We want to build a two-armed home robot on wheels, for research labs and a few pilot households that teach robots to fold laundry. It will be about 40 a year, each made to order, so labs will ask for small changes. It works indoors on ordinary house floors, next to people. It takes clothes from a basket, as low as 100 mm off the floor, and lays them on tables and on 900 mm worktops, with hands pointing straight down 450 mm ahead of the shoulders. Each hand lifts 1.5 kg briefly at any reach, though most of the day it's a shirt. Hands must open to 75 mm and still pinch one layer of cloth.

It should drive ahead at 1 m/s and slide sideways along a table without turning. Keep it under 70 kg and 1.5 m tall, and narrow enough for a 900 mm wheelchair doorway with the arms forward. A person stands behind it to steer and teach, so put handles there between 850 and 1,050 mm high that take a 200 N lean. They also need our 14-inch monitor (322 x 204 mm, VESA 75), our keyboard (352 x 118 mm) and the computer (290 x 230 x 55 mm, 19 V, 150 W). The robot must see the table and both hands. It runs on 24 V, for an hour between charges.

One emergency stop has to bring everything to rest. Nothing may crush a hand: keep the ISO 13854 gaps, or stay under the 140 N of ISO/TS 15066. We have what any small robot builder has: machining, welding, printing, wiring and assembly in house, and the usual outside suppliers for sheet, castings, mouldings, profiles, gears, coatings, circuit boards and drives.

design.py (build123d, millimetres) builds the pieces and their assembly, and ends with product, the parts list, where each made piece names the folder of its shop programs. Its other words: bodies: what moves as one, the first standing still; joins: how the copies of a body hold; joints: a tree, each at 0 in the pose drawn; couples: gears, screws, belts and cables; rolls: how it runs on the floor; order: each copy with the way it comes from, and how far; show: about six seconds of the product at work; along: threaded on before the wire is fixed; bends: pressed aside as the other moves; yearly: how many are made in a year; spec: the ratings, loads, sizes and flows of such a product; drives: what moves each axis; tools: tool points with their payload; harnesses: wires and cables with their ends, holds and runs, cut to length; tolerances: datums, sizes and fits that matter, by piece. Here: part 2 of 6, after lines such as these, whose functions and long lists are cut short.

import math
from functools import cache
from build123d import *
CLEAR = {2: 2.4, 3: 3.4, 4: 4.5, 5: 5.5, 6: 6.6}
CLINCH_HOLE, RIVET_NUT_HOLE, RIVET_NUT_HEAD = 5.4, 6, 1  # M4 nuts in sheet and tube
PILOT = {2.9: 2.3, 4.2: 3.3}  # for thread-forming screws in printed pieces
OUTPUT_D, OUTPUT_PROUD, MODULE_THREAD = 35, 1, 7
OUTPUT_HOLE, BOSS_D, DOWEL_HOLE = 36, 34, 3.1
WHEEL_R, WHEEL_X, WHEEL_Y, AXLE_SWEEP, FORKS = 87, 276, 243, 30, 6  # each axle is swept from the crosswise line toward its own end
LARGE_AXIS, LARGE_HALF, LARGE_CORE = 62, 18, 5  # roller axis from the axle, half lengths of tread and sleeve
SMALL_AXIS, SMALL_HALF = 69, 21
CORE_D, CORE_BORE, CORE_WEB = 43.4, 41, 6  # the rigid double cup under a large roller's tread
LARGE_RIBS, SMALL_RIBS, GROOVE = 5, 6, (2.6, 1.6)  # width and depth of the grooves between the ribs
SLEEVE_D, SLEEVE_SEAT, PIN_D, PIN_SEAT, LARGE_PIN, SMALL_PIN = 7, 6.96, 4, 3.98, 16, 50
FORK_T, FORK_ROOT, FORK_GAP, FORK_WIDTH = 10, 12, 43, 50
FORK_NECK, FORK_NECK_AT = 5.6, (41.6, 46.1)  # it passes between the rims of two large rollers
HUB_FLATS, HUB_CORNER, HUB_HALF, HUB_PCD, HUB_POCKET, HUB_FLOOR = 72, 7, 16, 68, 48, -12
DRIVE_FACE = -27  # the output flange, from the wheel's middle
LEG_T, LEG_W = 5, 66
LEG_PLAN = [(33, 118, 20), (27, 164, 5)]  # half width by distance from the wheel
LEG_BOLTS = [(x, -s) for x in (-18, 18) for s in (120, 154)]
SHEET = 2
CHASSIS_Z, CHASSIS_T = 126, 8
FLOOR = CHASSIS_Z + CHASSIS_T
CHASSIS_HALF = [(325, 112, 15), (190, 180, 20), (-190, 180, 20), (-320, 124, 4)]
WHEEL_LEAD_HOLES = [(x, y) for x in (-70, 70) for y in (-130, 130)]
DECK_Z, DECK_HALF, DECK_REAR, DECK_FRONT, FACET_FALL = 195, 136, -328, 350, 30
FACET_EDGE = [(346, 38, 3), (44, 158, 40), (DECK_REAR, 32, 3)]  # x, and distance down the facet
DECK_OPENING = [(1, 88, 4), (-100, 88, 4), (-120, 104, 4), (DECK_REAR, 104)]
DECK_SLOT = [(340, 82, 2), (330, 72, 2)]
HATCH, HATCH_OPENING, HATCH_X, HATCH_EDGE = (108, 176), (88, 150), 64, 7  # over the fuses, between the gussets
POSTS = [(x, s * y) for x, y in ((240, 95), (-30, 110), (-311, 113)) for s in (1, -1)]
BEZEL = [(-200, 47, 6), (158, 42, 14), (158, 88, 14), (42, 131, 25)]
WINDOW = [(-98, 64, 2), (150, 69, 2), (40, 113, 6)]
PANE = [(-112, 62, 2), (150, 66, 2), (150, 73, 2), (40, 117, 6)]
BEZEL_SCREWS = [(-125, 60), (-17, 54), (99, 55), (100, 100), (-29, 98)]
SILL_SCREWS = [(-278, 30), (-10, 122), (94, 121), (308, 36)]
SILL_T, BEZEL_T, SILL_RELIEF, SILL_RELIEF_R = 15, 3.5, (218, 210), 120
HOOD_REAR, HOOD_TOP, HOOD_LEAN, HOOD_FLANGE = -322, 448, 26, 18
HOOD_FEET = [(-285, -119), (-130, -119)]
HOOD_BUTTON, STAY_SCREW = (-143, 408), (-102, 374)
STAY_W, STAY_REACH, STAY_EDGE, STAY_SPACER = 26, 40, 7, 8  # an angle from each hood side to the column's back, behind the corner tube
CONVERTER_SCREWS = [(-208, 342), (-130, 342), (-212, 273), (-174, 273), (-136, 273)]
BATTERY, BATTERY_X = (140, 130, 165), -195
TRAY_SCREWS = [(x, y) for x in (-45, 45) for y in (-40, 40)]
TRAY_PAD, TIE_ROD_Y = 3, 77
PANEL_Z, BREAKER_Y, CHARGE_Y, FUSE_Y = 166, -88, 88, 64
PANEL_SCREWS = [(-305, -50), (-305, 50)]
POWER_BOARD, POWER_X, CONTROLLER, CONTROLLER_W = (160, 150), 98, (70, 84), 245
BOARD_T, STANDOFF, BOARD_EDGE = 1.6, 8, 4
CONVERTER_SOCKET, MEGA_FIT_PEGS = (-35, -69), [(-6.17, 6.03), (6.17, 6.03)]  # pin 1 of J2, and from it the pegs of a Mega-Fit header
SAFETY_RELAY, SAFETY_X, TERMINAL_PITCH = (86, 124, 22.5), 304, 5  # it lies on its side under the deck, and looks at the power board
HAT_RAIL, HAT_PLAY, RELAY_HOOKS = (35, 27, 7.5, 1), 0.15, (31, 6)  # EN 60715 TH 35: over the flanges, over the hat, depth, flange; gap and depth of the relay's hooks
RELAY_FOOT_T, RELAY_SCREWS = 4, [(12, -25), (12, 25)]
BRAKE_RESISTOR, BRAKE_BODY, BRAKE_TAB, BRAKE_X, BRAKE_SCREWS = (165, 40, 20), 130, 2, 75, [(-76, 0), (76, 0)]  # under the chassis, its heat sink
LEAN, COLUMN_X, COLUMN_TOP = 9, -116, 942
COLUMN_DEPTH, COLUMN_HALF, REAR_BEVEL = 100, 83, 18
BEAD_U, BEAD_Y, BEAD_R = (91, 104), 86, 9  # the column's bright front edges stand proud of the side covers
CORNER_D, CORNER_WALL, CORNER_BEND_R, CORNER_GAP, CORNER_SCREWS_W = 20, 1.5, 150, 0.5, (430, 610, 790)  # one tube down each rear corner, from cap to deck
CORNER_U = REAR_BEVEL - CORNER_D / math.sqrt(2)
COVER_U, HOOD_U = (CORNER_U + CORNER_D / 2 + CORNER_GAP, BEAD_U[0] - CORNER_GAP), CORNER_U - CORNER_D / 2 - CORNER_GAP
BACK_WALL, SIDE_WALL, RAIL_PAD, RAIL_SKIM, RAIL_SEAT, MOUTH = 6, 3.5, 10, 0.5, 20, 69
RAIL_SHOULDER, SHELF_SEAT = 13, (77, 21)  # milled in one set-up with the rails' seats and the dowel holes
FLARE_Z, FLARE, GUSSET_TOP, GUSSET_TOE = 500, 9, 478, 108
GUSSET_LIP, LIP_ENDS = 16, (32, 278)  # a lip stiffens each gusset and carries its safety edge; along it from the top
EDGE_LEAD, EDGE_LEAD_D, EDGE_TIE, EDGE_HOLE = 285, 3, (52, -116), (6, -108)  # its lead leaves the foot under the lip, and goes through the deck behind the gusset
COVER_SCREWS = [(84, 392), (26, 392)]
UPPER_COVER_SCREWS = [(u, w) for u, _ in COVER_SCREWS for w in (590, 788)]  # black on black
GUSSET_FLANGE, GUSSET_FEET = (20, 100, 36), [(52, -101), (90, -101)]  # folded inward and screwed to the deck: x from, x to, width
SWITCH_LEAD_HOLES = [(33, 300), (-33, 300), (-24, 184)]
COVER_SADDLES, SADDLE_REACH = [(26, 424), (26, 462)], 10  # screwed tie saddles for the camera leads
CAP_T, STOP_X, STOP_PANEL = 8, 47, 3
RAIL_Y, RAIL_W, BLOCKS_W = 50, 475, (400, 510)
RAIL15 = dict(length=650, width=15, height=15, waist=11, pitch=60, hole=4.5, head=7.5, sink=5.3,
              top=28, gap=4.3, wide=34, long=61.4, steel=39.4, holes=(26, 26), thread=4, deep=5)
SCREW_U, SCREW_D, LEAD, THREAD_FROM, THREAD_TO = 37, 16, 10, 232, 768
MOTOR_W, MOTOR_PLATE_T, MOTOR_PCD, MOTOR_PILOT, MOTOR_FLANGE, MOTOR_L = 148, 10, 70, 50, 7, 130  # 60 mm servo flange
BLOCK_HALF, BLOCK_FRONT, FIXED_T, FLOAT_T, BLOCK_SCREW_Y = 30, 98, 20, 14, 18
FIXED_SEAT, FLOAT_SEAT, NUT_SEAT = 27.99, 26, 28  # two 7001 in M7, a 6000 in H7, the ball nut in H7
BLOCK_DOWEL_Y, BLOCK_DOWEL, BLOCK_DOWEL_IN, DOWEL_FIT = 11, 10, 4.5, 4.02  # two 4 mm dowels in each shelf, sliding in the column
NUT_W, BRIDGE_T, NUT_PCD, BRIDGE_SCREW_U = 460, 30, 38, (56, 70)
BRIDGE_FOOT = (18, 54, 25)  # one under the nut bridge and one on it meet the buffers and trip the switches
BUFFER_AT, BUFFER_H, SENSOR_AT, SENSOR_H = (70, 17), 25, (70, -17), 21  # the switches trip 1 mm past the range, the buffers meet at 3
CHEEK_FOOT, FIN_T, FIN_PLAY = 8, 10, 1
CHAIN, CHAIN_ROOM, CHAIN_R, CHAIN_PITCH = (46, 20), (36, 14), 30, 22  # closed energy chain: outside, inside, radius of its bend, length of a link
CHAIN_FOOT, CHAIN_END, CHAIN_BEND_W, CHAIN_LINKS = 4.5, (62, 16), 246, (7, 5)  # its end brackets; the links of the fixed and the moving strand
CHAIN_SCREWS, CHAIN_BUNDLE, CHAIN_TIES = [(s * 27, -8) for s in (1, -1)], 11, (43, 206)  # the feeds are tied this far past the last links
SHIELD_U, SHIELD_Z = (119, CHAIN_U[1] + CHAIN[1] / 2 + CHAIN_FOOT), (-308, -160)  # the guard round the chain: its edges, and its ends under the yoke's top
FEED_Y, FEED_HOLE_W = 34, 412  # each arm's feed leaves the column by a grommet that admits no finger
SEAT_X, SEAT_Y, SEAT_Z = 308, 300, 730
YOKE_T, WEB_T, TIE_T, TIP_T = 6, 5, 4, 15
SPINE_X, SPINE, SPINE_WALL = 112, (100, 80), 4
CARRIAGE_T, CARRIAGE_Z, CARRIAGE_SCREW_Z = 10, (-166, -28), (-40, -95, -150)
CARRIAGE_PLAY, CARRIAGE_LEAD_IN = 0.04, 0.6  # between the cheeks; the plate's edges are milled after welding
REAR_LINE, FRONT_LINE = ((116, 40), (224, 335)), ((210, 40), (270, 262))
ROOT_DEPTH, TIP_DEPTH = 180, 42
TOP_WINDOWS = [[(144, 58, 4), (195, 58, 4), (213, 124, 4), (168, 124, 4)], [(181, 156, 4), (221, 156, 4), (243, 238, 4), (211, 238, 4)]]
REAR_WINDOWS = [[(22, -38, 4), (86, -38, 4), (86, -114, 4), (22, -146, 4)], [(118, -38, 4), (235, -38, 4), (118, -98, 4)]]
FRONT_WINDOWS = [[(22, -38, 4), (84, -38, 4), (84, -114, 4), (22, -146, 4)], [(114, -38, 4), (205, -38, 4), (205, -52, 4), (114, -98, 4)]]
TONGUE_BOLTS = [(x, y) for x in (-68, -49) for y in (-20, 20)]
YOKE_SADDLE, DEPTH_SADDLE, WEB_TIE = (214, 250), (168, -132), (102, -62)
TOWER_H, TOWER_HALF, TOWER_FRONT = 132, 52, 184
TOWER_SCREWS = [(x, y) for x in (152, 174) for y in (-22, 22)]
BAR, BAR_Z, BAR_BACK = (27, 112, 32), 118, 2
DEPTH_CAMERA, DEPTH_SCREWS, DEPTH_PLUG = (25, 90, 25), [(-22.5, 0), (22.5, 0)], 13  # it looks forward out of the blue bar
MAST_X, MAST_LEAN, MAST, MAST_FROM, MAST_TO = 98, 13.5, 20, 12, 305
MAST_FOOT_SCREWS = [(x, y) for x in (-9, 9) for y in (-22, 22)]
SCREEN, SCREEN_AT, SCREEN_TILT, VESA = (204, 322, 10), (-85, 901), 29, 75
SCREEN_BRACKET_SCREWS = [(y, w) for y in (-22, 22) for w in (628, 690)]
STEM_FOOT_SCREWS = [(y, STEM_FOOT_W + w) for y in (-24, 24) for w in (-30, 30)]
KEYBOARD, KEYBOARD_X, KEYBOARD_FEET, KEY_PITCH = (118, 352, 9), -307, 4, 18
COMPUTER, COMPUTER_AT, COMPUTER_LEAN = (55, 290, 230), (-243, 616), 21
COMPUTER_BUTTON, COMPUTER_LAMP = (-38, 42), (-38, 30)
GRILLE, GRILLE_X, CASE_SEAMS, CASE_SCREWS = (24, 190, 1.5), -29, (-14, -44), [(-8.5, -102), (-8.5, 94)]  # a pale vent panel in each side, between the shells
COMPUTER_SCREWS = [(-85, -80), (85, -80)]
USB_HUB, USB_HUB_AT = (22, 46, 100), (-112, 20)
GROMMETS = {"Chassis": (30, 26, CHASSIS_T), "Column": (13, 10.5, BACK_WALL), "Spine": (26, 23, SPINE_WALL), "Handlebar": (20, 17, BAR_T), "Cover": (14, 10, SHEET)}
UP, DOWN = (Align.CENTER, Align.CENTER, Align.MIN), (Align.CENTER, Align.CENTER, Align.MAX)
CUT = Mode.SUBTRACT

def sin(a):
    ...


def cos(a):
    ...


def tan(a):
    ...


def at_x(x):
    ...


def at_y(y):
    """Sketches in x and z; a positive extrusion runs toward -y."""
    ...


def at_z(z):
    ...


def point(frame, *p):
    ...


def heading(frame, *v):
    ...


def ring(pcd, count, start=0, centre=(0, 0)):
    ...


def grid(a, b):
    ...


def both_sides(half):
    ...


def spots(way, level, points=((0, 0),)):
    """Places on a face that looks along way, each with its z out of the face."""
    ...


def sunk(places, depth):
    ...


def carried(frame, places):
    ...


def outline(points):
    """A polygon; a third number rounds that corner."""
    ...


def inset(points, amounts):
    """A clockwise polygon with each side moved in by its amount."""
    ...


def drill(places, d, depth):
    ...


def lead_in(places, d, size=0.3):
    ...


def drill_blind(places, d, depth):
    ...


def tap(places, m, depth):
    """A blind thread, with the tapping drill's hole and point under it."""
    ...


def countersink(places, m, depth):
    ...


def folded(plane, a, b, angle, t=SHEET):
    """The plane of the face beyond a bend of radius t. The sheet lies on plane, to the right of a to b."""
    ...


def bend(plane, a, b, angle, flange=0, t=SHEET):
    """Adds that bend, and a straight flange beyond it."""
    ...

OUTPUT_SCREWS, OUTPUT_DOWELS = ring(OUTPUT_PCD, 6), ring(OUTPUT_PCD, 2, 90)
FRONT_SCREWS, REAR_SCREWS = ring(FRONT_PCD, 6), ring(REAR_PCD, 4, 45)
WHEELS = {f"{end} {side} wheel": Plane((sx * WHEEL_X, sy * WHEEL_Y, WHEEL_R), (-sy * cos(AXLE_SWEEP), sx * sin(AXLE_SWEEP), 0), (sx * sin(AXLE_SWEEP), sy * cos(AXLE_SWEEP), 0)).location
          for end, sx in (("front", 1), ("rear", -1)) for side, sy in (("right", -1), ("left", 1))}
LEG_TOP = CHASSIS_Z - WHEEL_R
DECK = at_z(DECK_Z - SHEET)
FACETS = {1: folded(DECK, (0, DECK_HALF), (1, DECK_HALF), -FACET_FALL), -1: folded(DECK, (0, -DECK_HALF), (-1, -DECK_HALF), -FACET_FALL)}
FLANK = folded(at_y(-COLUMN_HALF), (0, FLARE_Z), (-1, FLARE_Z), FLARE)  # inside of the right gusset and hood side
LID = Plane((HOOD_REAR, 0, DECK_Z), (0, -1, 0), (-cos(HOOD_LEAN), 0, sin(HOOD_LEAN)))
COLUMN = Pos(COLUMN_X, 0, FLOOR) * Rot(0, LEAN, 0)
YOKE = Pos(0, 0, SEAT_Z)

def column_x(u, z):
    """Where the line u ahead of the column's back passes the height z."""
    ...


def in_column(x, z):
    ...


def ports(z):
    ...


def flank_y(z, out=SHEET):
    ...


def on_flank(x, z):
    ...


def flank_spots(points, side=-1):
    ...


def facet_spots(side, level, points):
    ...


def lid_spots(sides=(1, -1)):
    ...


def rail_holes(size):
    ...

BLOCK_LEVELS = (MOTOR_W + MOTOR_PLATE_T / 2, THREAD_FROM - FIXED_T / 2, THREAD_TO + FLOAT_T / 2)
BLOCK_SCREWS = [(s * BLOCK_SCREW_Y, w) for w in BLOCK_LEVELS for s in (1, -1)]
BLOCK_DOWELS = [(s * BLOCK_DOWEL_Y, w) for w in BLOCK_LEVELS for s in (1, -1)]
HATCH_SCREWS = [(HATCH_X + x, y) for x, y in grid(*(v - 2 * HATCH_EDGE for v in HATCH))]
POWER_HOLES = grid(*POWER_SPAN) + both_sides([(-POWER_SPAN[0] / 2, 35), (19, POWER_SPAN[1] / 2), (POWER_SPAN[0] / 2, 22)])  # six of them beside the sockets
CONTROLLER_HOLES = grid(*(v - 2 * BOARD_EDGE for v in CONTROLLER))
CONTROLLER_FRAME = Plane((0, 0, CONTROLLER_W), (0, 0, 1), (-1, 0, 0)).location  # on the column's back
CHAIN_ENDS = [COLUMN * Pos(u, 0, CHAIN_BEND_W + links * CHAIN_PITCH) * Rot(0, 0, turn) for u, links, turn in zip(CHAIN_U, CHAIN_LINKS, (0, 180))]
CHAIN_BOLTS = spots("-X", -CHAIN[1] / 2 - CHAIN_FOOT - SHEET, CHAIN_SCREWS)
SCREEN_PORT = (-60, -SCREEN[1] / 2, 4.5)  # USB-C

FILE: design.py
@cache
def make_screen():
    with BuildPart() as screen:
        with BuildSketch():
            RectangleRounded(*SCREEN[:2], 4)
        extrude(amount=SCREEN[2])
        with Locations((5, 0, SCREEN[2])):
            Box(SCREEN[0] - 22, SCREEN[1] - 12, 1, align=DOWN, mode=CUT)
        drill(spots("-Z", 0, grid(VESA, VESA)), 4, 6)  # VESA 75
        with Locations(SCREEN_PORT):
            Box(8.6, 14, 3, mode=CUT)
    return screen.part


@cache
def make_screen_glass():
    with BuildPart() as glass:
        with Locations((5, 0, SCREEN[2])):
            Box(SCREEN[0] - 24.4, SCREEN[1] - 14.4, 1, align=DOWN)
    return glass.part


def key_field():
    with BuildSketch() as keys:
        for row in range(5):
            with Locations(*[(45 - row * KEY_PITCH, 160 - k * KEY_PITCH - 4 * (row % 3)) for k in range(14)]):
                RectangleRounded(KEY_PITCH - 3, KEY_PITCH - 3, 4)
        with Locations(*[(45 - 5 * KEY_PITCH, 160 - k * KEY_PITCH) for k in (0, 1, 2, 3, 9, 10, 11, 12, 13)],
                       *[(x, y) for x in (45, 27) for y in (-110, -134, -158)]):
            RectangleRounded(KEY_PITCH - 3, KEY_PITCH - 3, 4)
        with Locations((45 - 5 * KEY_PITCH, 160 - 6 * KEY_PITCH)):
            RectangleRounded(KEY_PITCH - 3, 5 * KEY_PITCH - 3, 4)
        with Locations((-19, -134)):  # touchpad
            RectangleRounded(67, 66, 4)
    return keys.sketch


@cache
def make_keyboard():
    with BuildPart() as keyboard:
        with BuildSketch():
            RectangleRounded(*KEYBOARD[:2], 9)
        extrude(amount=KEYBOARD[2])
        with Locations((0, 0, KEYBOARD[2] - 2)):
            Box(KEYBOARD[0] - 10, KEYBOARD[1] - 12, 1, align=DOWN, mode=CUT)
        with BuildSketch(at_z(KEYBOARD[2])):
            add(key_field())
        extrude(amount=-2, mode=CUT)
        with Locations((35, 0, 0)):
            Box(16, 130, KEYBOARD_FEET, align=DOWN)
    return keyboard.part


@cache
def make_keyboard_keys():
    with BuildPart() as keys:
        with Locations((0, 0, KEYBOARD[2] - 2)):
            Box(KEYBOARD[0] - 10, KEYBOARD[1] - 12, 1, align=DOWN)
        with BuildSketch(at_z(KEYBOARD[2] - 2)):
            add(key_field())
        extrude(amount=4.5)
    return keys.part


COMPUTER_PORTS = {"hub": (-85, 8.6, 3), "controller": (-45, 12.4, 5), "screen": (-5, 8.6, 3), "power": (-125, 6, 6)}  # y, width, height
HUB_PORTS = {"computer": 40, "mast": 20, "left": 0, "depth": -20, "right": -40}
GRILLE_PLACES = [Plane((GRILLE_X, s * COMPUTER[1] / 2, -4), (1, 0, 0), (0, s, 0)).location for s in (1, -1)]


def case_screws(side):
    return spots("+Y" if side > 0 else "-Y", side * COMPUTER[1] / 2, CASE_SCREWS)


@cache
def make_computer_grille():
    with BuildPart() as grille:
        with BuildSketch():
            Rectangle(*GRILLE[:2])
            with GridLocations(0, GRILLE[1] / 2, 1, 2):
                SlotOverall(GRILLE[1] / 2 - 10, 9, rotation=90, mode=CUT)
        extrude(amount=-GRILLE[2])
    return grille.part


@cache
def make_computer():
    deep, wide, high = COMPUTER
    with BuildPart() as computer:
        with BuildSketch(), Locations((-deep / 2, 0)):
            RectangleRounded(deep, wide, 5)
        extrude(amount=high / 2, both=True)
        with BuildSketch(*[at_x(x) for x in CASE_SEAMS]):
            Rectangle(wide + 2, high + 2)
            Rectangle(wide - 3, high - 3, mode=CUT)
        extrude(amount=0.75, both=True, mode=CUT)
        with Locations(*GRILLE_PLACES):
            Box(*GRILLE, align=DOWN, mode=CUT)
        drill(case_screws(1) + case_screws(-1), 4, 9)
        for y, a, b in COMPUTER_PORTS.values():
            with Locations((-deep / 2, y, high / 2)):
                Box(b, a, 12, align=DOWN, mode=CUT)
        with BuildSketch(at_z(high / 2)), Locations(COMPUTER_BUTTON):
            SlotOverall(14, 7, rotation=90)
        extrude(amount=1)
        drill(spots("+Z", high / 2, [COMPUTER_LAMP]), 3, 1)
        drill(spots("+X", 0, COMPUTER_SCREWS), 4, 8)
    return computer.part


@cache
def make_usb_hub():
    with BuildPart() as hub:
        with BuildSketch(Plane.YZ):
            RectangleRounded(*USB_HUB[1:], 4)
        extrude(amount=USB_HUB[0])
        upstream, *cameras = [(USB_HUB[0], 0, z) for z in HUB_PORTS.values()]
        with Locations(upstream):  # USB-C
            Box(14, 8.6, 3, mode=CUT)
        with Locations(*cameras):  # USB-A
            Box(24, 12.4, 5, mode=CUT)
    return hub.part


@cache
def make_phone_stand():
    with BuildPart() as stand:
        with BuildSketch(Plane.XZ):
            add(outline([(-62, 0), (4, 0), (4, 10, 3), (-3, 22), (-45, 107), (26, 96), (26.5, 99.5), (-53, 113, 2), (-9, 20), (-8, 6), (-62, 6)]))
        extrude(amount=20, both=True)
        with Locations((-25, 18, 58), (-25, -18, 58)):
            Box(70, 8, 72, mode=CUT)
    return stand.part


# ================================================================ wheels
def tread(axis, half, ribs, bore):
    """A ribbed barrel whose outside follows the wheel's circle."""
    wide, deep = GROOVE
    with BuildSketch() as section:
        with Locations((-axis, 0)):
            Circle(WHEEL_R)
        Rectangle(WHEEL_R, 2 * half, align=(Align.MIN, Align.CENTER), mode=Mode.INTERSECT)
        Rectangle(bore, 4 * half, mode=CUT)
        for k in range(1, ribs):
            z = half * (2 * k / ribs - 1)
            root = math.sqrt(WHEEL_R**2 - z * z) - axis - deep
            add(outline([(root, z - 0.7), (root + 2 * deep, z - wide + 0.7), (root + 2 * deep, z + wide - 0.7), (root, z + 0.7)]), mode=CUT)
    return section.sketch


@cache
def make_roller_core():
    with BuildPart() as core:
        Cylinder(CORE_D / 2, 2 * LARGE_HALF)
        drill(spots("+Z", LARGE_HALF) + spots("-Z", -LARGE_HALF), CORE_BORE, LARGE_HALF - CORE_WEB / 2)  # the forks and the small rollers' ends nest here
        Hole(SLEEVE_SEAT / 2)
    return core.part


@cache
def make_large_roller():
    with BuildPart() as roller:
        with BuildSketch(Plane.XZ):
            add(tread(LARGE_AXIS, LARGE_HALF, LARGE_RIBS, CORE_D))
        revolve(axis=Axis.Z)
    return roller.part


@cache
def make_small_roller():
    with BuildPart() as roller:
        with BuildSketch(Plane.XZ):
            add(tread(SMALL_AXIS, SMALL_HALF, SMALL_RIBS, SLEEVE_D))
        revolve(axis=Axis.Z)
    return roller.part


def roller_sleeve(length):
    with BuildPart() as sleeve:
        Cylinder(SLEEVE_D / 2, length)
        Hole(PIN_D / 2 + 0.05)
    return sleeve.part


@cache
def make_large_sleeve():
    return roller_sleeve(2 * LARGE_CORE)


@cache
def make_small_sleeve():
    return roller_sleeve(FORK_GAP - 0.5)


def fork_seat(radius, along=LARGE_CORE + 0.3):
    """A point of the fork, given in the neighbouring large roller's radius and distance from its middle."""
    half = 180 / FORKS
    return radius * cos(half) + along * sin(half), radius * sin(half) - along * cos(half)


@cache
def make_roller_fork():
    half, back, tip = 180 / FORKS, 2 * SMALL_AXIS - WHEEL_R - 0.6, SMALL_AXIS + 3.8
    low, high = FORK_NECK_AT
    with BuildPart() as fork:
        with BuildSketch():
            add(outline(both_sides([(HUB_POCKET / 2 + 2, FORK_ROOT / 2, 1), (low - 2.6, FORK_ROOT / 2), (low, FORK_NECK / 2, 1.6), (high, FORK_NECK / 2, 1.6),
                                    (*fork_seat(LARGE_AXIS - 12), 1), fork_seat(LARGE_AXIS + SLEEVE_D / 2), (SMALL_AXIS - 4, FORK_WIDTH / 2, 2), (tip, FORK_WIDTH / 2, 1.5),
                                    (tip, FORK_GAP / 2), (back + 2, FORK_GAP / 2, 1.6), (back, 6, 10)])))
            with Locations((HUB_PCD / 2, 0)):
                Circle(2.05, mode=CUT)
        extrude(amount=FORK_T / 2, both=True)
        drill(spots("+Y", FORK_WIDTH / 2, [(SMALL_AXIS, 0)]), PIN_SEAT, FORK_WIDTH)
        x, y = fork_seat(LARGE_AXIS)
        seats = [Plane((x, s * y, 0), z_dir=(-sin(half), s * cos(half), 0)).location for s in (1, -1)]
        drill_blind(seats, PIN_SEAT, LARGE_PIN / 2 - LARGE_CORE - 0.2)
        lead_in(seats, PIN_SEAT)
    return fork.part


def hub_plan():
    """A flat under each large roller, and a corner at each fork."""
    return outline([(*p, HUB_CORNER) for p in ring(HUB_FLATS / cos(180 / FORKS), FORKS)])


@cache
def make_inner_hub():
    with BuildPart() as hub:
        with BuildSketch():
            add(hub_plan())
        extrude(amount=-HUB_HALF)
        Cylinder(BOSS_D / 2, -DRIVE_FACE, align=DOWN)
        with PolarLocations(HUB_PCD / 2, FORKS):
            Box(24, FORK_ROOT + 0.1, FORK_T, mode=CUT)
        drill(spots("+Z", 0), HUB_POCKET, -HUB_FLOOR)
        drill(spots("+Z", HUB_FLOOR, OUTPUT_SCREWS), CLEAR[3], HUB_FLOOR - DRIVE_FACE)
        drill(spots("-Z", DRIVE_FACE, OUTPUT_DOWELS), DOWEL_HOLE, 3)
        drill(spots("+Z", 0, ring(HUB_PCD, FORKS)), 4, HUB_HALF)
    return hub.part


@cache
def make_outer_hub():
    with BuildPart() as hub:
        with BuildSketch(at_z(0.2)):  # it bears on the forks, not on the inner hub
            add(hub_plan())
        extrude(amount=HUB_HALF - 0.2)
        with PolarLocations(HUB_PCD / 2, FORKS):
            Box(24, FORK_ROOT + 0.1, FORK_T, mode=CUT)
        drill(spots("-Z", 0), HUB_POCKET, HUB_HALF - 4)
        drill(spots("+Z", HUB_HALF), HUB_POCKET, 1)
        drill(spots("+Z", HUB_HALF, ring(HUB_PCD, FORKS)), CLEAR[4], HUB_HALF)
    return hub.part


@cache
def make_wheel_leg():
    face, knee = at_z(DRIVE_FACE - OUTPUT_PROUD), LEG_TOP - 2 * LEG_T
    with BuildPart() as leg:
        with BuildSketch(face):
            add(outline([(-LEG_W / 2, knee), (LEG_W / 2, knee), (LEG_W / 2, -LEG_W / 2, 30), (-LEG_W / 2, -LEG_W / 2, 30)]))
            Circle(OUTPUT_HOLE / 2, mode=CUT)
        extrude(amount=LEG_T)
        foot = bend(face, (-LEG_W / 2, knee), (LEG_W / 2, knee), -90, t=LEG_T)
        with BuildSketch(foot):
            half = [(0, LEG_W / 2), *[(s + face.origin.Z - LEG_T, w, r) for w, s, r in LEG_PLAN]]
            add(outline([(LEG_W / 2 + w, s, *r) for s, w, *r in both_sides(half)]))
        extrude(amount=LEG_T)
        countersink(spots("+Z", face.origin.Z + LEG_T, FRONT_SCREWS), 3, LEG_T)
        drill(spots("+Y", LEG_TOP, LEG_BOLTS), 5, LEG_T)
    return leg.part


# ================================================================ chassis, deck and hood
@cache
def make_chassis():
    legs = [tuple(point(frame, x, 0, z))[:2] for frame in WHEELS.values() for x, z in LEG_BOLTS]
    with BuildPart() as chassis:
        with BuildSketch():
            add(outline(both_sides(CHASSIS_HALF)))
            with Locations((253, 0)):
                RectangleRounded(100, 150, 15, mode=CUT)
            with Locations((column_x(COLUMN_DEPTH / 2, FLOOR) - 8, 0)):  # the lift motor comes out through here
                RectangleRounded(80, 100, 10, mode=CUT)
            with Locations((BATTERY_X, 0)):
                RectangleRounded(66, 110, 15, mode=CUT)
        extrude(amount=CHASSIS_T)
        for d, points in ((CLEAR[5], legs), (CLEAR[6], ports(FLOOR)), (CLEAR[4], POSTS),
                          (GROMMETS["Chassis"][0], WHEEL_LEAD_HOLES),
                          (12, [(x, s * y) for x, y in HOOD_FEET for s in (1, -1)]),  # for the driver
                          (4, PANEL_SCREWS + [(BATTERY_X + x, y) for x, y in TRAY_SCREWS]),
                          (4, [(SAFETY_X + x, y) for x, y in RELAY_SCREWS] + [(BRAKE_X + x, y) for x, y in BRAKE_SCREWS]),
                          (5, [(BATTERY_X, s * TIE_ROD_Y) for s in (1, -1)]),
                          (3, [(POWER_X + x, y) for x, y in POWER_HOLES])):
            drill(spots("+Z", CHASSIS_T, points), d, CHASSIS_T)
    return chassis.part


POST_D, POST_H, POST_THREAD = 10, DECK_Z - SHEET - FLOOR, 10


@cache
def make_deck_post():
    with BuildPart() as post:
        Cylinder(POST_D / 2, POST_H, align=UP)
        tap(spots("+Z", POST_H) + spots("-Z", 0), 4, POST_THREAD)
    return post.part


def handed(points, side):
    return [(side * p[0], *p[1:]) for p in points]

@cache
def make_deck():
    with BuildPart() as deck:
        with BuildSketch(DECK):
            add(outline(both_sides([(DECK_FRONT, DECK_HALF), (DECK_REAR, DECK_HALF), *reversed(DECK_OPENING)])))
            add(outline(both_sides(DECK_SLOT)), mode=CUT)
            with Locations((HATCH_X, 0)):
                RectangleRounded(*HATCH_OPENING, 12, mode=CUT)
        extrude(amount=SHEET)
        bend(DECK, (DECK_REAR, DECK_HALF), (DECK_FRONT, DECK_HALF), -FACET_FALL)
        bend(DECK, (DECK_FRONT, -DECK_HALF), (DECK_REAR, -DECK_HALF), -FACET_FALL)
        bend(DECK, (DECK_FRONT, DECK_HALF - 6), (DECK_FRONT, 6 - DECK_HALF), -90, 14)
        for side, facet in FACETS.items():
            with BuildSketch(facet):
                add(outline(handed([(DECK_REAR, 0), (DECK_FRONT, 0), *FACET_EDGE], side)))
                add(outline(handed(WINDOW, side)), mode=CUT)
            extrude(amount=SHEET)
            drill(facet_spots(side, SHEET, BEZEL_SCREWS), CLEAR[3], SHEET)
            drill(facet_spots(side, SHEET, SILL_SCREWS), CLEAR[4], SHEET)
        drill(spots("+Z", DECK_Z, POSTS + [(x, s * y) for x, y in HOOD_FEET for s in (1, -1)]), CLEAR[4], SHEET)
        drill(spots("+Z", DECK_Z, HATCH_SCREWS + both_sides(GUSSET_FEET)), CLINCH_HOLE, SHEET)
        drill(spots("+Z", DECK_Z, both_sides([EDGE_HOLE])), GROMMETS["Cover"][0], SHEET)
    return deck.part


@cache
def make_fuse_hatch():
    with BuildPart() as hatch:
        with BuildSketch(), Locations((HATCH_X, 0)):
            RectangleRounded(*HATCH, HATCH_EDGE)
        extrude(amount=SHEET)
        drill(spots("+Z", SHEET, HATCH_SCREWS), CLEAR[4], SHEET)
    return hatch.part


@cache
def make_sill():
    """The black fender under each facet; turned over, it fits the other side."""
    with BuildPart() as sill:
        with BuildSketch():
            add(outline([(DECK_REAR, 14, 3), (-250, 14, 20), (-150, 44, 20), (200, 44, 20), (290, 14, 20), (346, 14, 3), *FACET_EDGE]))
            add(outline(WINDOW), mode=CUT)
            with Locations(SILL_RELIEF):  # room for the front wheel leg to spring
                Circle(SILL_RELIEF_R, mode=CUT)
        extrude(amount=SILL_T / 2, both=True)
        drill(spots("+Z", SILL_T / 2, BEZEL_SCREWS), 3, SILL_T)
        drill(spots("+Z", SILL_T / 2, SILL_SCREWS), 4, SILL_T)
    return sill.part


@cache
def make_left_bezel():
    with BuildPart() as bezel:
        with BuildSketch():
            add(outline(BEZEL))
            add(outline(WINDOW), mode=CUT)
        extrude(amount=BEZEL_T)
        with BuildSketch():
            add(outline(PANE))
            offset(amount=0.4)
        extrude(amount=SHEET + 0.1, mode=CUT)
        drill(spots("+Z", BEZEL_T, BEZEL_SCREWS), CLEAR[3], BEZEL_T)
    return bezel.part


def mirrored(piece, plane):
    with BuildPart() as part:
        add(piece)
        mirror(about=plane, mode=Mode.REPLACE)
    return part.part


@cache
def make_right_bezel():
    return mirrored(make_left_bezel(), Plane.YZ)


@cache
def make_pane():
    with BuildPart() as pane:
        with BuildSketch():
            add(outline(PANE))
        extrude(amount=SHEET / 2, both=True)
    return pane.part


HOOD_BROW = HOOD_REAR + (HOOD_TOP - DECK_Z) * tan(HOOD_LEAN)


def hood_side(screws):
    rear, foot = FLANK.z_dir.get_angle(LID.z_dir), 90 + FLARE
    corners = [(HOOD_REAR, DECK_Z), (HOOD_BROW, HOOD_TOP), (column_x(HOOD_U, HOOD_TOP), HOOD_TOP), (column_x(HOOD_U, DECK_Z), DECK_Z)]
    a, b, c, d = inset([on_flank(*p) for p in corners], [2 * SHEET * tan(rear / 2), 0.2, 0, 2 * SHEET * tan(foot / 2)])

    def toward(p, q, distance):
        return tuple(u + (v - u) * distance / math.dist(p, q) for u, v in zip(p, q))

    with BuildPart() as side:
        with BuildSketch(FLANK):
            add(outline([a, b, c, d]))
        extrude(amount=SHEET)
        bend(FLANK, toward(a, b, 30), toward(b, a, 14), -rear, HOOD_FLANGE)
        bend(FLANK, toward(d, a, 4), toward(a, d, 18), -foot, HOOD_FLANGE)
        drill(sunk(lid_spots([1]), SHEET), CLINCH_HOLE, SHEET)
        drill(spots("-Z", DECK_Z, HOOD_FEET), CLINCH_HOLE, SHEET)
        drill(flank_spots([HOOD_BUTTON]), 19.2, SHEET)
        drill(flank_spots([STAY_SCREW, *screws]), CLEAR[4], SHEET)
    return side.part


@cache
def make_right_hood_side():
    return hood_side(CONVERTER_SCREWS)


@cache
def make_left_hood_side():
    return mirrored(hood_side([]), Plane.XZ)


def stay_frame(side):
    """Inside the hood side, under its screw: z inward, x toward the column."""
    seat, ahead = sunk(flank_spots([STAY_SCREW], side), SHEET)[0], heading(COLUMN, 1, 0, 0)
    inward = heading(seat, 0, 0, -1)
    return Plane(seat.position, ahead - inward * ahead.dot(inward), inward).location


STAY_TURN = 180 - heading(stay_frame(1), 0, 0, 1).get_angle(heading(COLUMN, 1, 0, 0))
STAY_BEND = [((-point(COLUMN.inverse() * stay_frame(1), 0, 0, 0).X - STAY_SPACER) / sin(STAY_TURN) - 2 * SHEET * tan(STAY_TURN / 2), s * STAY_W / 2) for s in (1, -1)]
STAY_BOLTS = carried(folded(Plane.XY, *STAY_BEND, STAY_TURN).location, spots("+Z", SHEET, [(x, STAY_REACH) for x in (STAY_EDGE, STAY_W - STAY_EDGE)]))


@cache
def make_hood_stay():
    with BuildPart() as stay:
        with BuildSketch():
            add(outline(both_sides([(-STAY_EDGE - 1, STAY_W / 2, 3), STAY_BEND[0]])))
        extrude(amount=SHEET)
        bend(Plane.XY, *STAY_BEND, STAY_TURN, STAY_REACH + STAY_EDGE)
        drill(spots("+Z", SHEET), CLINCH_HOLE, SHEET)
        drill(STAY_BOLTS, CLEAR[4], SHEET)
    return stay.part


@cache
def make_hood_lid():
    turn = 90 - HOOD_LEAN
    setback = SHEET * tan(turn / 2)
    slope, top, foot = (HOOD_TOP - DECK_Z) / cos(HOOD_LEAN) - setback, flank_y(HOOD_TOP), flank_y(DECK_Z)
    reach = column_x(0, HOOD_TOP) - HOOD_BROW - setback - 1
    with BuildPart() as lid:
        with BuildSketch(LID):
            add(outline([(-foot, 0.5, 2), (-top, slope), (top, slope), (foot, 0.5, 2)]))
        extrude(amount=SHEET)
        roof = bend(LID, (-top, slope), (top, slope), -turn)
        with BuildSketch(roof):  # cables leave by the two front corners
            add(outline([(0, 0), (0, reach - 32, 3), (32, reach - 32, 8), (32, reach, 3), (2 * top - 32, reach, 3), (2 * top - 32, reach - 32, 8), (2 * top, reach - 32, 3), (2 * top, 0)]))
        extrude(amount=SHEET)
        drill(lid_spots(), 5.2, SHEET)
    return lid.part


@cache
def make_rear_panel():
    face, knee = at_x(HOOD_REAR - 1), FLOOR + 2 * SHEET
    with BuildPart() as panel:
        with BuildSketch(face):
            add(outline([(-120, knee, 3), (-132, DECK_Z - SHEET - 0.5, 2), (132, DECK_Z - SHEET - 0.5, 2), (120, knee, 3)]))
        extrude(amount=SHEET)
        bend(face, (66, knee), (-66, knee), 90, 24)
        drill(spots("-X", face.origin.X, [(BREAKER_Y, PANEL_Z)]), 22.3, SHEET)
        drill(spots("-X", face.origin.X, [(CHARGE_Y, PANEL_Z)]), 16.2, SHEET)
        drill(spots("-X", face.origin.X, [(FUSE_Y, PANEL_Z)]), 12.3, SHEET)
        drill(spots("-Z", FLOOR, PANEL_SCREWS), CLEAR[4], SHEET)
        with BuildSketch(face), Locations((0, PANEL_Z)), GridLocations(12, 0, 9, 1):  # air inlet
            SlotOverall(28, 4.5, rotation=90)
        extrude(amount=SHEET, mode=CUT)
    return panel.part


@cache
def make_battery_tray():
    x, y = BATTERY[0] / 2 - 1.5, BATTERY[1] / 2 - 1.5
    with BuildPart() as tray:
        Box(2 * x, 2 * y, SHEET, align=UP)
        for s in (1, -1):
            bend(Plane.XY, (-s * 45, s * y), (s * 45, s * y), 90, 22)
            bend(Plane.XY, (s * x, s * 40), (s * x, -s * 40), 90, 22)
        drill(spots("+Z", SHEET, TRAY_SCREWS), CLEAR[4], SHEET)
    return tray.part


@cache
def make_battery_pad():
    with BuildPart() as pad:
        with BuildSketch():
            RectangleRounded(BATTERY[0] - 4, BATTERY[1] - 4, 6)
        extrude(amount=TRAY_PAD)
        drill(spots("+Z", TRAY_PAD, TRAY_SCREWS), 10, TRAY_PAD)
    return pad.part


@cache
def make_battery_bar():
    with BuildPart() as bar:
        with BuildSketch():
            RectangleRounded(24, 2 * TIE_ROD_Y + 18, 4)
        extrude(amount=4)
        drill(spots("+Z", 4, [(0, s * TIE_ROD_Y) for s in (1, -1)]), CLEAR[5], 4)
    return bar.part


@cache
def make_relay_holder():
    """An upright stub of top-hat rail; its roof keeps the safety relay on it."""
    wide, hat, deep, flange = HAT_RAIL
    high, back = SAFETY_RELAY[2] + HAT_PLAY, RELAY_SCREWS[0][0] + 5
    with BuildPart() as holder:
        with BuildSketch():
            add(outline(both_sides([(0, wide / 2), (flange, wide / 2), (flange, hat / 2, 1), (deep, hat / 2, 1), (deep, wide / 2), (back, wide / 2)])))
        extrude(amount=high)
        with BuildSketch():
            add(outline(both_sides([(RELAY_HOOKS[1] + 1, RELAY_SCREWS[1][1] + 6, 2), (back, RELAY_SCREWS[1][1] + 6, 2)])))
        extrude(amount=RELAY_FOOT_T)
        with BuildSketch(at_z(high)):
            add(outline(both_sides([(-20, wide / 2, 4), (back, wide / 2)])))
        extrude(amount=RELAY_FOOT_T)
        drill(spots("+Z", RELAY_FOOT_T, RELAY_SCREWS), CLEAR[4], RELAY_FOOT_T)
    return holder.part


def circuit_board(size, holes, pegs=()):
    with BuildPart() as board:
        Box(*size, BOARD_T, align=UP)
        drill(spots("+Z", BOARD_T, holes), 3.2, BOARD_T)
        if pegs:
            drill(spots("+Z", BOARD_T, pegs), 3, BOARD_T)
    return board.part


@cache
def make_power_board():
    return circuit_board(POWER_BOARD, POWER_HOLES, [(CONVERTER_SOCKET[0] + x, CONVERTER_SOCKET[1] + y) for x, y in MEGA_FIT_PEGS])


@cache
def make_controller_board():
    return circuit_board(CONTROLLER, CONTROLLER_HOLES)


# ================================================================ column and lift
RAIL_EDGE, SHELF_U = RAIL_Y + RAIL15["width"] / 2, BACK_WALL - RAIL_SKIM
COLUMN_SECTION = both_sides([
    (0, COLUMN_HALF - REAR_BEVEL), (REAR_BEVEL, COLUMN_HALF), (BEAD_U[0], COLUMN_HALF), (BEAD_U[0], BEAD_Y, 2), (BEAD_U[1], BEAD_Y, BEAD_R),
    (BEAD_U[1], MOUTH, 3), (81, MOUTH), (76, COLUMN_HALF - SIDE_WALL), (36, COLUMN_HALF - SIDE_WALL), (32, MOUTH), (RAIL_SHOULDER, MOUTH),
    (RAIL_SHOULDER, RAIL_EDGE - RAIL_SKIM), (RAIL_PAD + RAIL_SKIM, RAIL_EDGE - RAIL_SKIM), (RAIL_PAD + RAIL_SKIM, RAIL_Y - 8.5), (BACK_WALL, RAIL_Y - 9)])


def corner_screws(side):
    """On the outside of a corner tube, square to the bevel on which it lies."""
    return [Plane((CORNER_U, side * COLUMN_HALF, w), z_dir=(-1, side, 0)).offset(CORNER_D / 2).location for w in CORNER_SCREWS_W]


@cache
def make_column():
    level = COLUMN.inverse()
    with BuildPart() as column:
        with BuildSketch():
            add(outline(COLUMN_SECTION))
        extrude(amount=COLUMN_TOP)
        split(bisect_by=Plane(level * Pos(0, 0, FLOOR)), keep=Keep.TOP)
        split(bisect_by=Plane(level * Pos(0, 0, COLUMN_TOP)), keep=Keep.BOTTOM)
        with Locations(*[(RAIL_SHOULDER, s * (RAIL_EDGE - RAIL_SEAT / 2), -10) for s in (1, -1)]):  # each rail lies on a milled seat, against a shoulder
            Box(2 * (RAIL_SHOULDER - RAIL_PAD), RAIL_SEAT, COLUMN_TOP, align=UP, mode=CUT)
        with BuildSketch(at_x(SHELF_U)), Locations(*[(0, w) for w in BLOCK_LEVELS]):
            RectangleRounded(*SHELF_SEAT, RAIL_SEAT / 2)
        extrude(amount=RAIL_SKIM, mode=CUT)
        drill(spots("-X", 0, BLOCK_DOWELS), DOWEL_FIT, BACK_WALL)
        tap(carried(level, spots("-Z", FLOOR, ports(FLOOR))), 6, 14)
        tap(carried(level, spots("+Z", COLUMN_TOP, ports(COLUMN_TOP))), 5, 10)
        drill(spots("-X", 0, [(s * RAIL_Y, RAIL_W + w) for s in (1, -1) for w in rail_holes(RAIL15)]), 4, RAIL_PAD)
        drill(spots("-X", 0, BLOCK_SCREWS), CLEAR[5], BACK_WALL)
        drill(spots("-X", 0, STEM_FOOT_SCREWS), CLEAR[6], BACK_WALL)
        drill(spots("-X", 0, SCREEN_BRACKET_SCREWS), 4, BACK_WALL)
        drill(spots("-X", 0, SWITCH_LEAD_HOLES), GROMMETS["Column"][0], BACK_WALL)
        drill(carried(CONTROLLER_FRAME, spots("+Z", 0, CONTROLLER_HOLES)), 3, BACK_WALL)
        tap([stay for s in (1, -1) for stay in carried(level * stay_frame(s), sunk(STAY_BOLTS, SHEET + STAY_SPACER))], 4, 7.2)
        drill(sunk(corner_screws(1) + corner_screws(-1), CORNER_D), 4, 14)
        covers = COVER_SCREWS + UPPER_COVER_SCREWS + COVER_SADDLES
        tap(spots("+Y", COLUMN_HALF, covers) + spots("-Y", -COLUMN_HALF, covers), 4, 7.5)
    return column.part


GUSSET_FOOT_Z = DECK_Z + 2 * SHEET * tan((90 + FLARE) / 2) * cos(FLARE)
GUSSET_EDGE = on_flank(column_x(COVER_U[1], GUSSET_TOP), GUSSET_TOP), on_flank(GUSSET_TOE, GUSSET_FOOT_Z)


def on_lip(side, along, out):
    """A place on the lip of a gusset: x down along it, z forward out of it."""
    lip = folded(FLANK, *GUSSET_EDGE, -90)
    return Plane(*[(v.X, -side * v.Y, v.Z) for v in (lip.from_local_coords((along, GUSSET_LIP / 2, out)), lip.x_dir, lip.z_dir)]).location


@cache
def make_right_side_cover():
    face, (back, front), foot, toe = at_y(-COLUMN_HALF), COVER_U, 90 + FLARE, GUSSET_FOOT_Z
    rear = column_x(back, FLARE_Z), FLARE_Z
    ahead = column_x(front, FLARE_Z), FLARE_Z
    top, tip = map(Vector, GUSSET_EDGE)
    with BuildPart() as cover:
        with BuildSketch(face):
            add(outline([rear, (column_x(back, COLUMN_TOP - 0.5), COLUMN_TOP - 0.5), (column_x(front, COLUMN_TOP - 0.5), COLUMN_TOP - 0.5), ahead]))
        extrude(amount=SHEET)
        bend(face, ahead, rear, FLARE)
        with BuildSketch(FLANK):
            add(outline([(-rear[0], 0), (-ahead[0], 0), *GUSSET_EDGE, on_flank(column_x(back, toe), toe)]))
        extrude(amount=SHEET)
        bend(FLANK, *[tuple(top + (tip - top).normalized() * along)[:2] for along in LIP_ENDS], -90, GUSSET_LIP)
        bend(FLANK, on_flank(GUSSET_FLANGE[1], toe), on_flank(GUSSET_FLANGE[0], toe), -foot, GUSSET_FLANGE[2])
        drill(carried(COLUMN, spots("-Y", -COLUMN_HALF - SHEET, COVER_SCREWS + UPPER_COVER_SCREWS + COVER_SADDLES)), CLEAR[4], SHEET)
        drill(spots("-Z", DECK_Z, GUSSET_FEET), CLEAR[5], SHEET)
    return cover.part


@cache
def make_left_side_cover():
    return mirrored(make_right_side_cover(), Plane.XZ)


CORNER_FLARE = math.degrees(math.atan(tan(FLARE) * cos(LEAN)))
CORNER_W = [in_column(column_x(CORNER_U, z), z)[1] for z in (COLUMN_TOP - 2, FLARE_Z, DECK_Z + 2.5)]  # top, knee and foot


@cache
def make_right_corner_tube():
    """In the column's frame. It follows the flare, and closes the seam between hood and gusset."""
    top, knee, foot = CORNER_W
    with BuildPart() as tube:
        with BuildLine():
            FilletPolyline((CORNER_U, -COLUMN_HALF, top), (CORNER_U, -COLUMN_HALF, knee), (CORNER_U, -COLUMN_HALF - (knee - foot) * tan(CORNER_FLARE), foot), radius=CORNER_BEND_R)
        with BuildSketch(at_z(top)), Locations((CORNER_U, -COLUMN_HALF)):
            Circle(CORNER_D / 2)
            Circle(CORNER_D / 2 - CORNER_WALL, mode=CUT)
        sweep()
        drill(corner_screws(-1), CLEAR[4], CORNER_D)
    return tube.part


@cache
def make_left_corner_tube():
    return mirrored(make_right_corner_tube(), Plane.XZ)


FEED_HOLES, CHAIN_TOP = [(s * FEED_Y, FEED_HOLE_W) for s in (1, -1)], CHAIN_BEND_W + CHAIN_LINKS[0] * CHAIN_PITCH


@cache
def make_front_cover():
    half = RAIL_Y - FIN_T / 2 - FIN_PLAY
    with BuildPart() as cover:
        with BuildSketch():
            add(outline([(-half, 82, 2), (half, 82, 2), (half, 832, 2), (-half, 832, 2)]))
        extrude(amount=SHEET)
        drill(spots("+Z", SHEET, FEED_HOLES), GROMMETS["Cover"][0], SHEET)
        drill(spots("+Z", SHEET, BLOCK_SCREWS[2:]), CLEAR[4], SHEET)
        drill(spots("+Z", SHEET, [(y, CHAIN_TOP + w) for y, w in CHAIN_SCREWS]), CLEAR[4], SHEET)
    return cover.part


@cache
def make_column_cap():
    ear, tube = COLUMN_HALF + CORNER_D / 2, CORNER_D / 2 - 1
    rim = [(column_x(u, COLUMN_TOP), y, r) for u, y, r in ((0, 58, 6), (HOOD_U, 68, 6), (HOOD_U, ear, tube), (REAR_BEVEL, ear, tube), (34, BEAD_Y, 12), (BEAD_U[1], BEAD_Y, BEAD_R))]
    with BuildPart() as cap:
        with BuildSketch():
            add(outline(both_sides(rim)))
        extrude(amount=CAP_T)
        drill(spots("-Z", 0, [(STOP_X, 0)]), 46, CAP_T - STOP_PANEL)
        drill(spots("+Z", CAP_T, [(STOP_X, 0)]), 22.3, CAP_T)  # IEC 60947-5-1 panel hole
        countersink(spots("+Z", CAP_T, ports(COLUMN_TOP)), 5, CAP_T)
        drill(spots("+Z", CAP_T, [(MAST_X + x, y) for x, y in MAST_FOOT_SCREWS]), 4, CAP_T)
    return cap.part


def shelf(front, thickness):
    """A block that is dowelled to a milled seat in the column's back wall; the ball screw's axis is its origin."""
    back = SHELF_U - SCREW_U
    extrude(outline(both_sides([(back, BLOCK_HALF, 1), (front - SCREW_U, BLOCK_HALF, 3)])), thickness, (0, 0, 1))
    screws = [(s * BLOCK_SCREW_Y, thickness / 2) for s in (1, -1)]
    tap(spots("-X", back, screws), 5, 8)
    drill_blind(spots("-X", back, [(s * BLOCK_DOWEL_Y, thickness / 2) for s in (1, -1)]), PIN_SEAT, BLOCK_DOWEL_IN)
    return screws


def end_stop_holes(thickness):
    drill(spots("+Z", thickness, [(BUFFER_AT[0] - SCREW_U, BUFFER_AT[1])]), 6, thickness)
    drill(spots("+Z", thickness, [(SENSOR_AT[0] - SCREW_U, SENSOR_AT[1])]), 8, thickness)  # M8 x 1


@cache
def make_motor_plate():
    with BuildPart() as plate:
        shelf(SCREW_U + 32, MOTOR_PLATE_T)
        drill(spots("+Z", MOTOR_PLATE_T), MOTOR_PILOT, MOTOR_PLATE_T)
        lead_in(spots("-Z", 0), MOTOR_PILOT)
        drill(spots("+Z", MOTOR_PLATE_T, ring(MOTOR_PCD, 4, 45)), 5, MOTOR_PLATE_T)
    return plate.part


@cache
def make_fixed_block():
    with BuildPart() as block:
        screws = shelf(BLOCK_FRONT, FIXED_T)
        tap(spots("+X", BLOCK_FRONT - SCREW_U, screws), 4, 8)
        drill(spots("+Z", FIXED_T), FIXED_SEAT, 16)
        drill(spots("+Z", FIXED_T), 24, FIXED_T)
        lead_in(spots("+Z", FIXED_T), FIXED_SEAT)
        tap(spots("+Z", FIXED_T, ring(NUT_PCD, 4, 45)), 4, 8.5)
        end_stop_holes(FIXED_T)
    return block.part


@cache
def make_bearing_retainer():
    with BuildPart() as retainer:
        with BuildSketch():
            RectangleRounded(40, 40, 6)
            Circle(12, mode=CUT)
        extrude(amount=3)
        drill(spots("+Z", 3, ring(NUT_PCD, 4, 45)), CLEAR[4], 3)
    return retainer.part


@cache
def make_floating_block():
    with BuildPart() as block:
        screws = shelf(BLOCK_FRONT, FLOAT_T)
        tap(spots("+X", BLOCK_FRONT - SCREW_U, screws), 4, 8)
        drill(spots("-Z", 0), FLOAT_SEAT, 9)  # with room to float
        drill(spots("-Z", 0), 22, FLOAT_T)
        lead_in(spots("-Z", 0), FLOAT_SEAT)
        end_stop_holes(FLOAT_T)
    return block.part


FIN_INSIDE = RAIL_Y - FIN_T / 2
CHEEK_U = RAIL_PAD + RAIL15["top"]
BRIDGE_SCREWS = [(u, NUT_W + BRIDGE_T / 2) for u in BRIDGE_SCREW_U]
CARRIAGE_SCREWS = [in_column(SPINE_X - CARRIAGE_T / 2, SEAT_Z + z) for z in CARRIAGE_SCREW_Z]
CHEEK_SCREWS = [(y, w + along) for w in BLOCKS_W for along, y in grid(*RAIL15["holes"])]


@cache
def make_nut_bridge():
    with BuildPart() as bridge:
        with BuildSketch():
            add(outline(both_sides([(-21, 24, 5), (11, 24, 6), (11, FIN_INSIDE), (42, FIN_INSIDE)])))
            Circle(NUT_SEAT / 2, mode=CUT)
        extrude(amount=BRIDGE_T)
        for level, align in ((0, DOWN), (BRIDGE_T, UP)):
            with Locations((BUFFER_AT[0] - SCREW_U, 0, level)):
                Box(*BRIDGE_FOOT, align=align)
        lead_in(spots("-Z", 0), NUT_SEAT)
        tap(spots("-Z", 0, ring(NUT_PCD, 4, 45)), 5, 12)
        wings = [(u - SCREW_U, BRIDGE_T / 2) for u in BRIDGE_SCREW_U]
        tap(spots("+Y", FIN_INSIDE, wings) + spots("-Y", -FIN_INSIDE, wings), 5, 12)
    return bridge.part


@cache
def make_carriage_cheek():
    low, high = BLOCKS_W[0] - 22, BLOCKS_W[1] + 26
    with BuildPart() as cheek:
        with BuildSketch(Plane.XZ):
            ear = [(*in_column(x, SEAT_Z + CARRIAGE_Z[1]), 3) for x in (SPINE_X - CARRIAGE_T - 1, SPINE_X + 1)]  # behind it the fin stays a finger's width under the cap
            add(outline([(CHEEK_U, low), (CHEEK_U, high), (128, high + 22, 14), *ear, (*in_column(SPINE_X + 1, SEAT_Z + CARRIAGE_Z[0]), 3), (CHEEK_U + CHEEK_FOOT, low)]))
            add(outline([(86, low + 58, 8), (86, high - 14, 8), (118, high - 10, 8), (128, low + 86, 8)]), mode=CUT)
        extrude(amount=FIN_T / 2, both=True)
        with Locations((CHEEK_U + CHEEK_FOOT / 2, 0, low)):
            Box(CHEEK_FOOT, RAIL15["wide"] + 1, high - low, align=UP)
        drill(spots("-X", CHEEK_U, CHEEK_SCREWS), CLEAR[4], CHEEK_FOOT)
        drill(spots("+Y", FIN_T / 2, BRIDGE_SCREWS + CARRIAGE_SCREWS), CLEAR[5], FIN_T)
    return cheek.part


# ================================================================ carriage yoke, welded; z = 0 is its top
def yoke_depth(y):
    return ROOT_DEPTH - (y - SPINE[1] / 2) * (ROOT_DEPTH - TIP_DEPTH) / (SEAT_Y - SPINE[1] / 2)


def web_sweep(line):
    (x0, y0), (x1, y1) = line
    return math.degrees(math.atan2(x1 - x0, y1 - y0))


def web_x(line, y, inward=0):
    return line[0][0] + (y - line[0][1]) * tan(web_sweep(line)) + inward / cos(web_sweep(line))


def web_frame(line, inward, side):
    a = web_sweep(line)
    x, y = line[0][0] + inward * WEB_T / 2 * cos(a), line[0][1] - inward * WEB_T / 2 * sin(a)
    return Plane((x, side * y, 0), (sin(a), side * cos(a), 0), (side * cos(a), -sin(a), 0)).location


@cache
def make_yoke_top():
    with BuildPart() as top:
        with BuildSketch():
            add(outline(both_sides([(SPINE_X, SPINE[1] / 2), REAR_LINE[0], (*REAR_LINE[1], 2), (FRONT_LINE[1][0], REAR_LINE[1][1], 3), FRONT_LINE[1],
                                    (SPINE_X + SPINE[0], FRONT_LINE[0][1] + (SPINE_X + SPINE[0] - FRONT_LINE[0][0]) / tan(web_sweep(FRONT_LINE)))])))
            for window in TOP_WINDOWS:
                for s in (1, -1):
                    add(outline([(x, s * y, r) for x, y, r in window]), mode=CUT)
        extrude(amount=-YOKE_T)
        drill(spots("+Z", 0, TOWER_SCREWS), CLEAR[4], YOKE_T)
        drill(spots("+Z", 0, [*both_sides([YOKE_SADDLE]), DEPTH_SADDLE]), 4, YOKE_T)
    return top.part


@cache
def make_rear_web():
    a, length = web_sweep(REAR_LINE), math.dist(*REAR_LINE)
    start, knee = WEB_T * tan(a), (SEAT_Y - SPINE[1] / 2) / cos(a)
    with BuildPart() as web:
        with BuildSketch():
            add(outline([(start, -YOKE_T), (length, -YOKE_T), (length, -TIP_DEPTH, 3), (knee, -TIP_DEPTH), (start, -ROOT_DEPTH)]))
            for window in REAR_WINDOWS:
                add(outline(window), mode=CUT)
        extrude(amount=WEB_T / 2, both=True)
    return web.part


@cache
def make_front_web():
    length = math.dist(*FRONT_LINE) - 2
    with BuildPart() as web:
        with BuildSketch():
            add(outline([(0, -YOKE_T), (length, -YOKE_T), (length, -yoke_depth(FRONT_LINE[1][1]), 3), (0, -ROOT_DEPTH)]))
            for window in FRONT_WINDOWS:
                add(outline(window), mode=CUT)
        extrude(amount=WEB_T / 2, both=True)
    return web.part


TIE_SLOPE = math.degrees(math.atan2(ROOT_DEPTH - TIP_DEPTH, SEAT_Y - SPINE[1] / 2))
TIE_FROM, TIE_TO = 46, 250


def tie_frame(side):
    return Pos(0, side * TIE_FROM, 10 - yoke_depth(TIE_FROM)) * Rot(TIE_SLOPE if side > 0 else 180 - TIE_SLOPE, 0, 0)


@cache
def make_yoke_bottom():
    """The sloping plate that closes each outrigger into a box."""
    def bay(y0, y1, margin, *radius):
        corners = ((REAR_LINE, 1, y0), (REAR_LINE, 1, y1), (FRONT_LINE, -1, y1), (FRONT_LINE, -1, y0))
        return outline([(web_x(line, y + s * TIE_T / 2 * sin(TIE_SLOPE), s * (WEB_T + margin)), (y - TIE_FROM) / cos(TIE_SLOPE), *radius) for line, s, y in corners])

    with BuildPart() as bottom:
        with BuildSketch():
            add(bay(TIE_FROM, TIE_TO, 0))
            add(bay(62, 128, 13, 4), mode=CUT)
            add(bay(150, 232, 13, 4), mode=CUT)
        extrude(amount=TIE_T / 2, both=True)
    return bottom.part


SPINE_HOLE = (148, -40)  # over the chain's moving strand
TIE_PLATE, TIE_PLATE_T, TIE_SLOTS = (SPINE[1] - 2 * SPINE_WALL, 20), 3, (3.5, 7, 11)  # slots: width, length and distance

@cache
def make_spine():
    with BuildPart() as spine:
        with BuildSketch(at_z(-YOKE_T)), Locations((SPINE_X + SPINE[0] / 2, 0)):
            Rectangle(*SPINE)
            Rectangle(SPINE[0] - 2 * SPINE_WALL, SPINE[1] - 2 * SPINE_WALL, mode=CUT)
        extrude(amount=YOKE_T - ROOT_DEPTH)
        drill(spots("+Y", SPINE[1] / 2, [SPINE_HOLE]), GROMMETS["Spine"][0], SPINE[1])
    return spine.part


@cache
def make_tie_plate():
    """Welded across the spine: the strain relief of the arms' feeds"""
    with BuildPart() as plate:
        with BuildSketch():
            Rectangle(*TIE_PLATE)
            with GridLocations(TIE_SLOTS[2], 0, 2, 1):
                SlotOverall(TIE_SLOTS[1], TIE_SLOTS[0], rotation=90, mode=CUT)
        extrude(amount=TIE_PLATE_T)
    return plate.part


@cache
def make_chain_guard():
    """A channel that hangs from inside the spine. It carries the chain's moving end, guides that strand, and keeps fingers and cloth out of the loop."""
    half, (foot, top) = SPINE[1] / 2 - SPINE_WALL - 2 * SHEET, SHIELD_Z
    web = Plane(YOKE.inverse() * COLUMN * at_x(SHIELD_U[1]).location)
    low, high = (in_column(column_x(SHIELD_U[1], SEAT_Z + z), SEAT_Z + z)[1] for z in SHIELD_Z)
    neck, under = SPINE_X + SPINE_WALL + 1, -ROOT_DEPTH - 1
    cheek = [(neck, top, 3), (neck, under, 2), *[(column_x(SHIELD_U[0], SEAT_Z + z), z, 6) for z in (under, foot)]]
    with BuildPart() as guard:
        with BuildSketch(web):
            add(outline([(-half, low), (half, low), (half, high), (-half, high)]))
        extrude(amount=SHEET)
        for s, ends in ((1, (high, low)), (-1, (low, high))):
            side = bend(web, *[(s * half, w) for w in ends], -90)
            with BuildSketch(side):
                corners = [(*tuple(side.to_local_coords(Vector(x, 0, z)))[:2], r) for x, z, r in cheek]
                add(outline([(abs(ends[0] - high), 0), *corners, (abs(ends[0] - low), 0)]))
            extrude(amount=SHEET)
        drill(carried(YOKE.inverse() * CHAIN_ENDS[1], CHAIN_BOLTS), CLEAR[4], SHEET)
    return guard.part


CARRIAGE_HALF = FIN_INSIDE - CARRIAGE_PLAY / 2


@cache
def make_carriage_plate():
    with BuildPart() as plate:
        with Locations((0, 0, CARRIAGE_Z[0])):
            Box(CARRIAGE_T, 2 * CARRIAGE_HALF, CARRIAGE_Z[1] - CARRIAGE_Z[0], align=UP)
        chamfer(plate.edges().filter_by(Axis.Z).group_by(Axis.X)[0], CARRIAGE_LEAD_IN)
        screws = [(0, z) for z in CARRIAGE_SCREW_Z]
        tap(spots("+Y", CARRIAGE_HALF, screws) + spots("-Y", -CARRIAGE_HALF, screws), 5, 12)
    return plate.part


@cache
def make_tip_block():
    near, far = FRONT_LINE[1][1], REAR_LINE[1][1]
    with BuildPart() as block:
        with BuildSketch():
            corners = [(web_x(REAR_LINE, near, WEB_T), near), (web_x(REAR_LINE, far, WEB_T), far), (FRONT_LINE[1][0], far), (FRONT_LINE[1][0], near)]
            add(outline([(x - SEAT_X, y - SEAT_Y, 3) for x, y in corners]))
        extrude(amount=TIP_T / 2, both=True)
        drill(spots("+Z", TIP_T / 2, TONGUE_BOLTS), 6, TIP_T)
    return block.part


@cache
def make_tower():
    lean = TOWER_H * tan(LEAN)
    with BuildPart() as tower:
        with BuildSketch():
            add(outline(both_sides([(SPINE_X, TOWER_HALF), (TOWER_FRONT - 14, TOWER_HALF), (TOWER_FRONT, TOWER_HALF - 14)])))
        extrude(amount=TOWER_H)
        with BuildSketch(Plane.XZ):
            add(outline([(SPINE_X, 20), (SPINE_X, TOWER_H), (SPINE_X + lean + 1, TOWER_H)]))  # it passes the mast at a finger's width
            add(outline([(124, 20, 3), (129, 62, 3), (160, 62, 3), (160, 20, 3)]))
            add(outline([(132, 76, 3), (150, 120, 3), (160, 120, 3), (160, 76, 3)]))
        extrude(amount=TOWER_HALF, both=True, mode=CUT)
        with BuildSketch(at_z(11)):
            add(outline(both_sides([(SPINE_X, TOWER_HALF - 5), (TOWER_FRONT - 17, TOWER_HALF - 5), (TOWER_FRONT - 7, TOWER_HALF - 15)])))
        extrude(amount=TOWER_H - 16, mode=CUT)
        drill(spots("-Z", 0, TOWER_SCREWS), PILOT[4.2], 11)
        drill(spots("+X", TOWER_FRONT, [(y, BAR_Z) for y, _ in DEPTH_SCREWS]), CLEAR[3], 7)
    return tower.part


@cache
def make_tower_bar():
    """A rounded shell for the depth camera, whose plug enters by one end."""
    with BuildPart() as bar:
        with BuildSketch(Plane.YZ):
            SlotOverall(*BAR[1:])
        extrude(amount=BAR[0])
        fillet(bar.edges().group_by(Axis.X)[0], 5)
        fillet(bar.edges().group_by(Axis.X)[-1], 2)
        with BuildSketch():  # the ends fall back from the front
            add(outline(both_sides([(-1, BAR[1] / 2 + 1), (BAR[0] - 12, BAR[1] / 2 + 1, 14), (BAR[0] + 1, DEPTH_CAMERA[1] / 2 + 3)])))
        extrude(amount=BAR[2], both=True, mode=Mode.INTERSECT)
        with BuildSketch(at_x(BAR_BACK)):
            SlotOverall(DEPTH_CAMERA[1] + 0.6, DEPTH_CAMERA[2] + 0.6)
        extrude(amount=BAR[0], mode=CUT)
        with BuildSketch(Plane.XZ), Locations((BAR_BACK + DEPTH_PLUG, 0)):
            RectangleRounded(10, 15, 3)
        extrude(amount=BAR[1], both=True, mode=CUT)
        drill(spots("+X", BAR_BACK, DEPTH_SCREWS), CLEAR[3], BAR_BACK)
    return bar.part


# ================================================================ arm: foot and shoulder
TONGUE_TOP = -YOKE_T - TIP_T
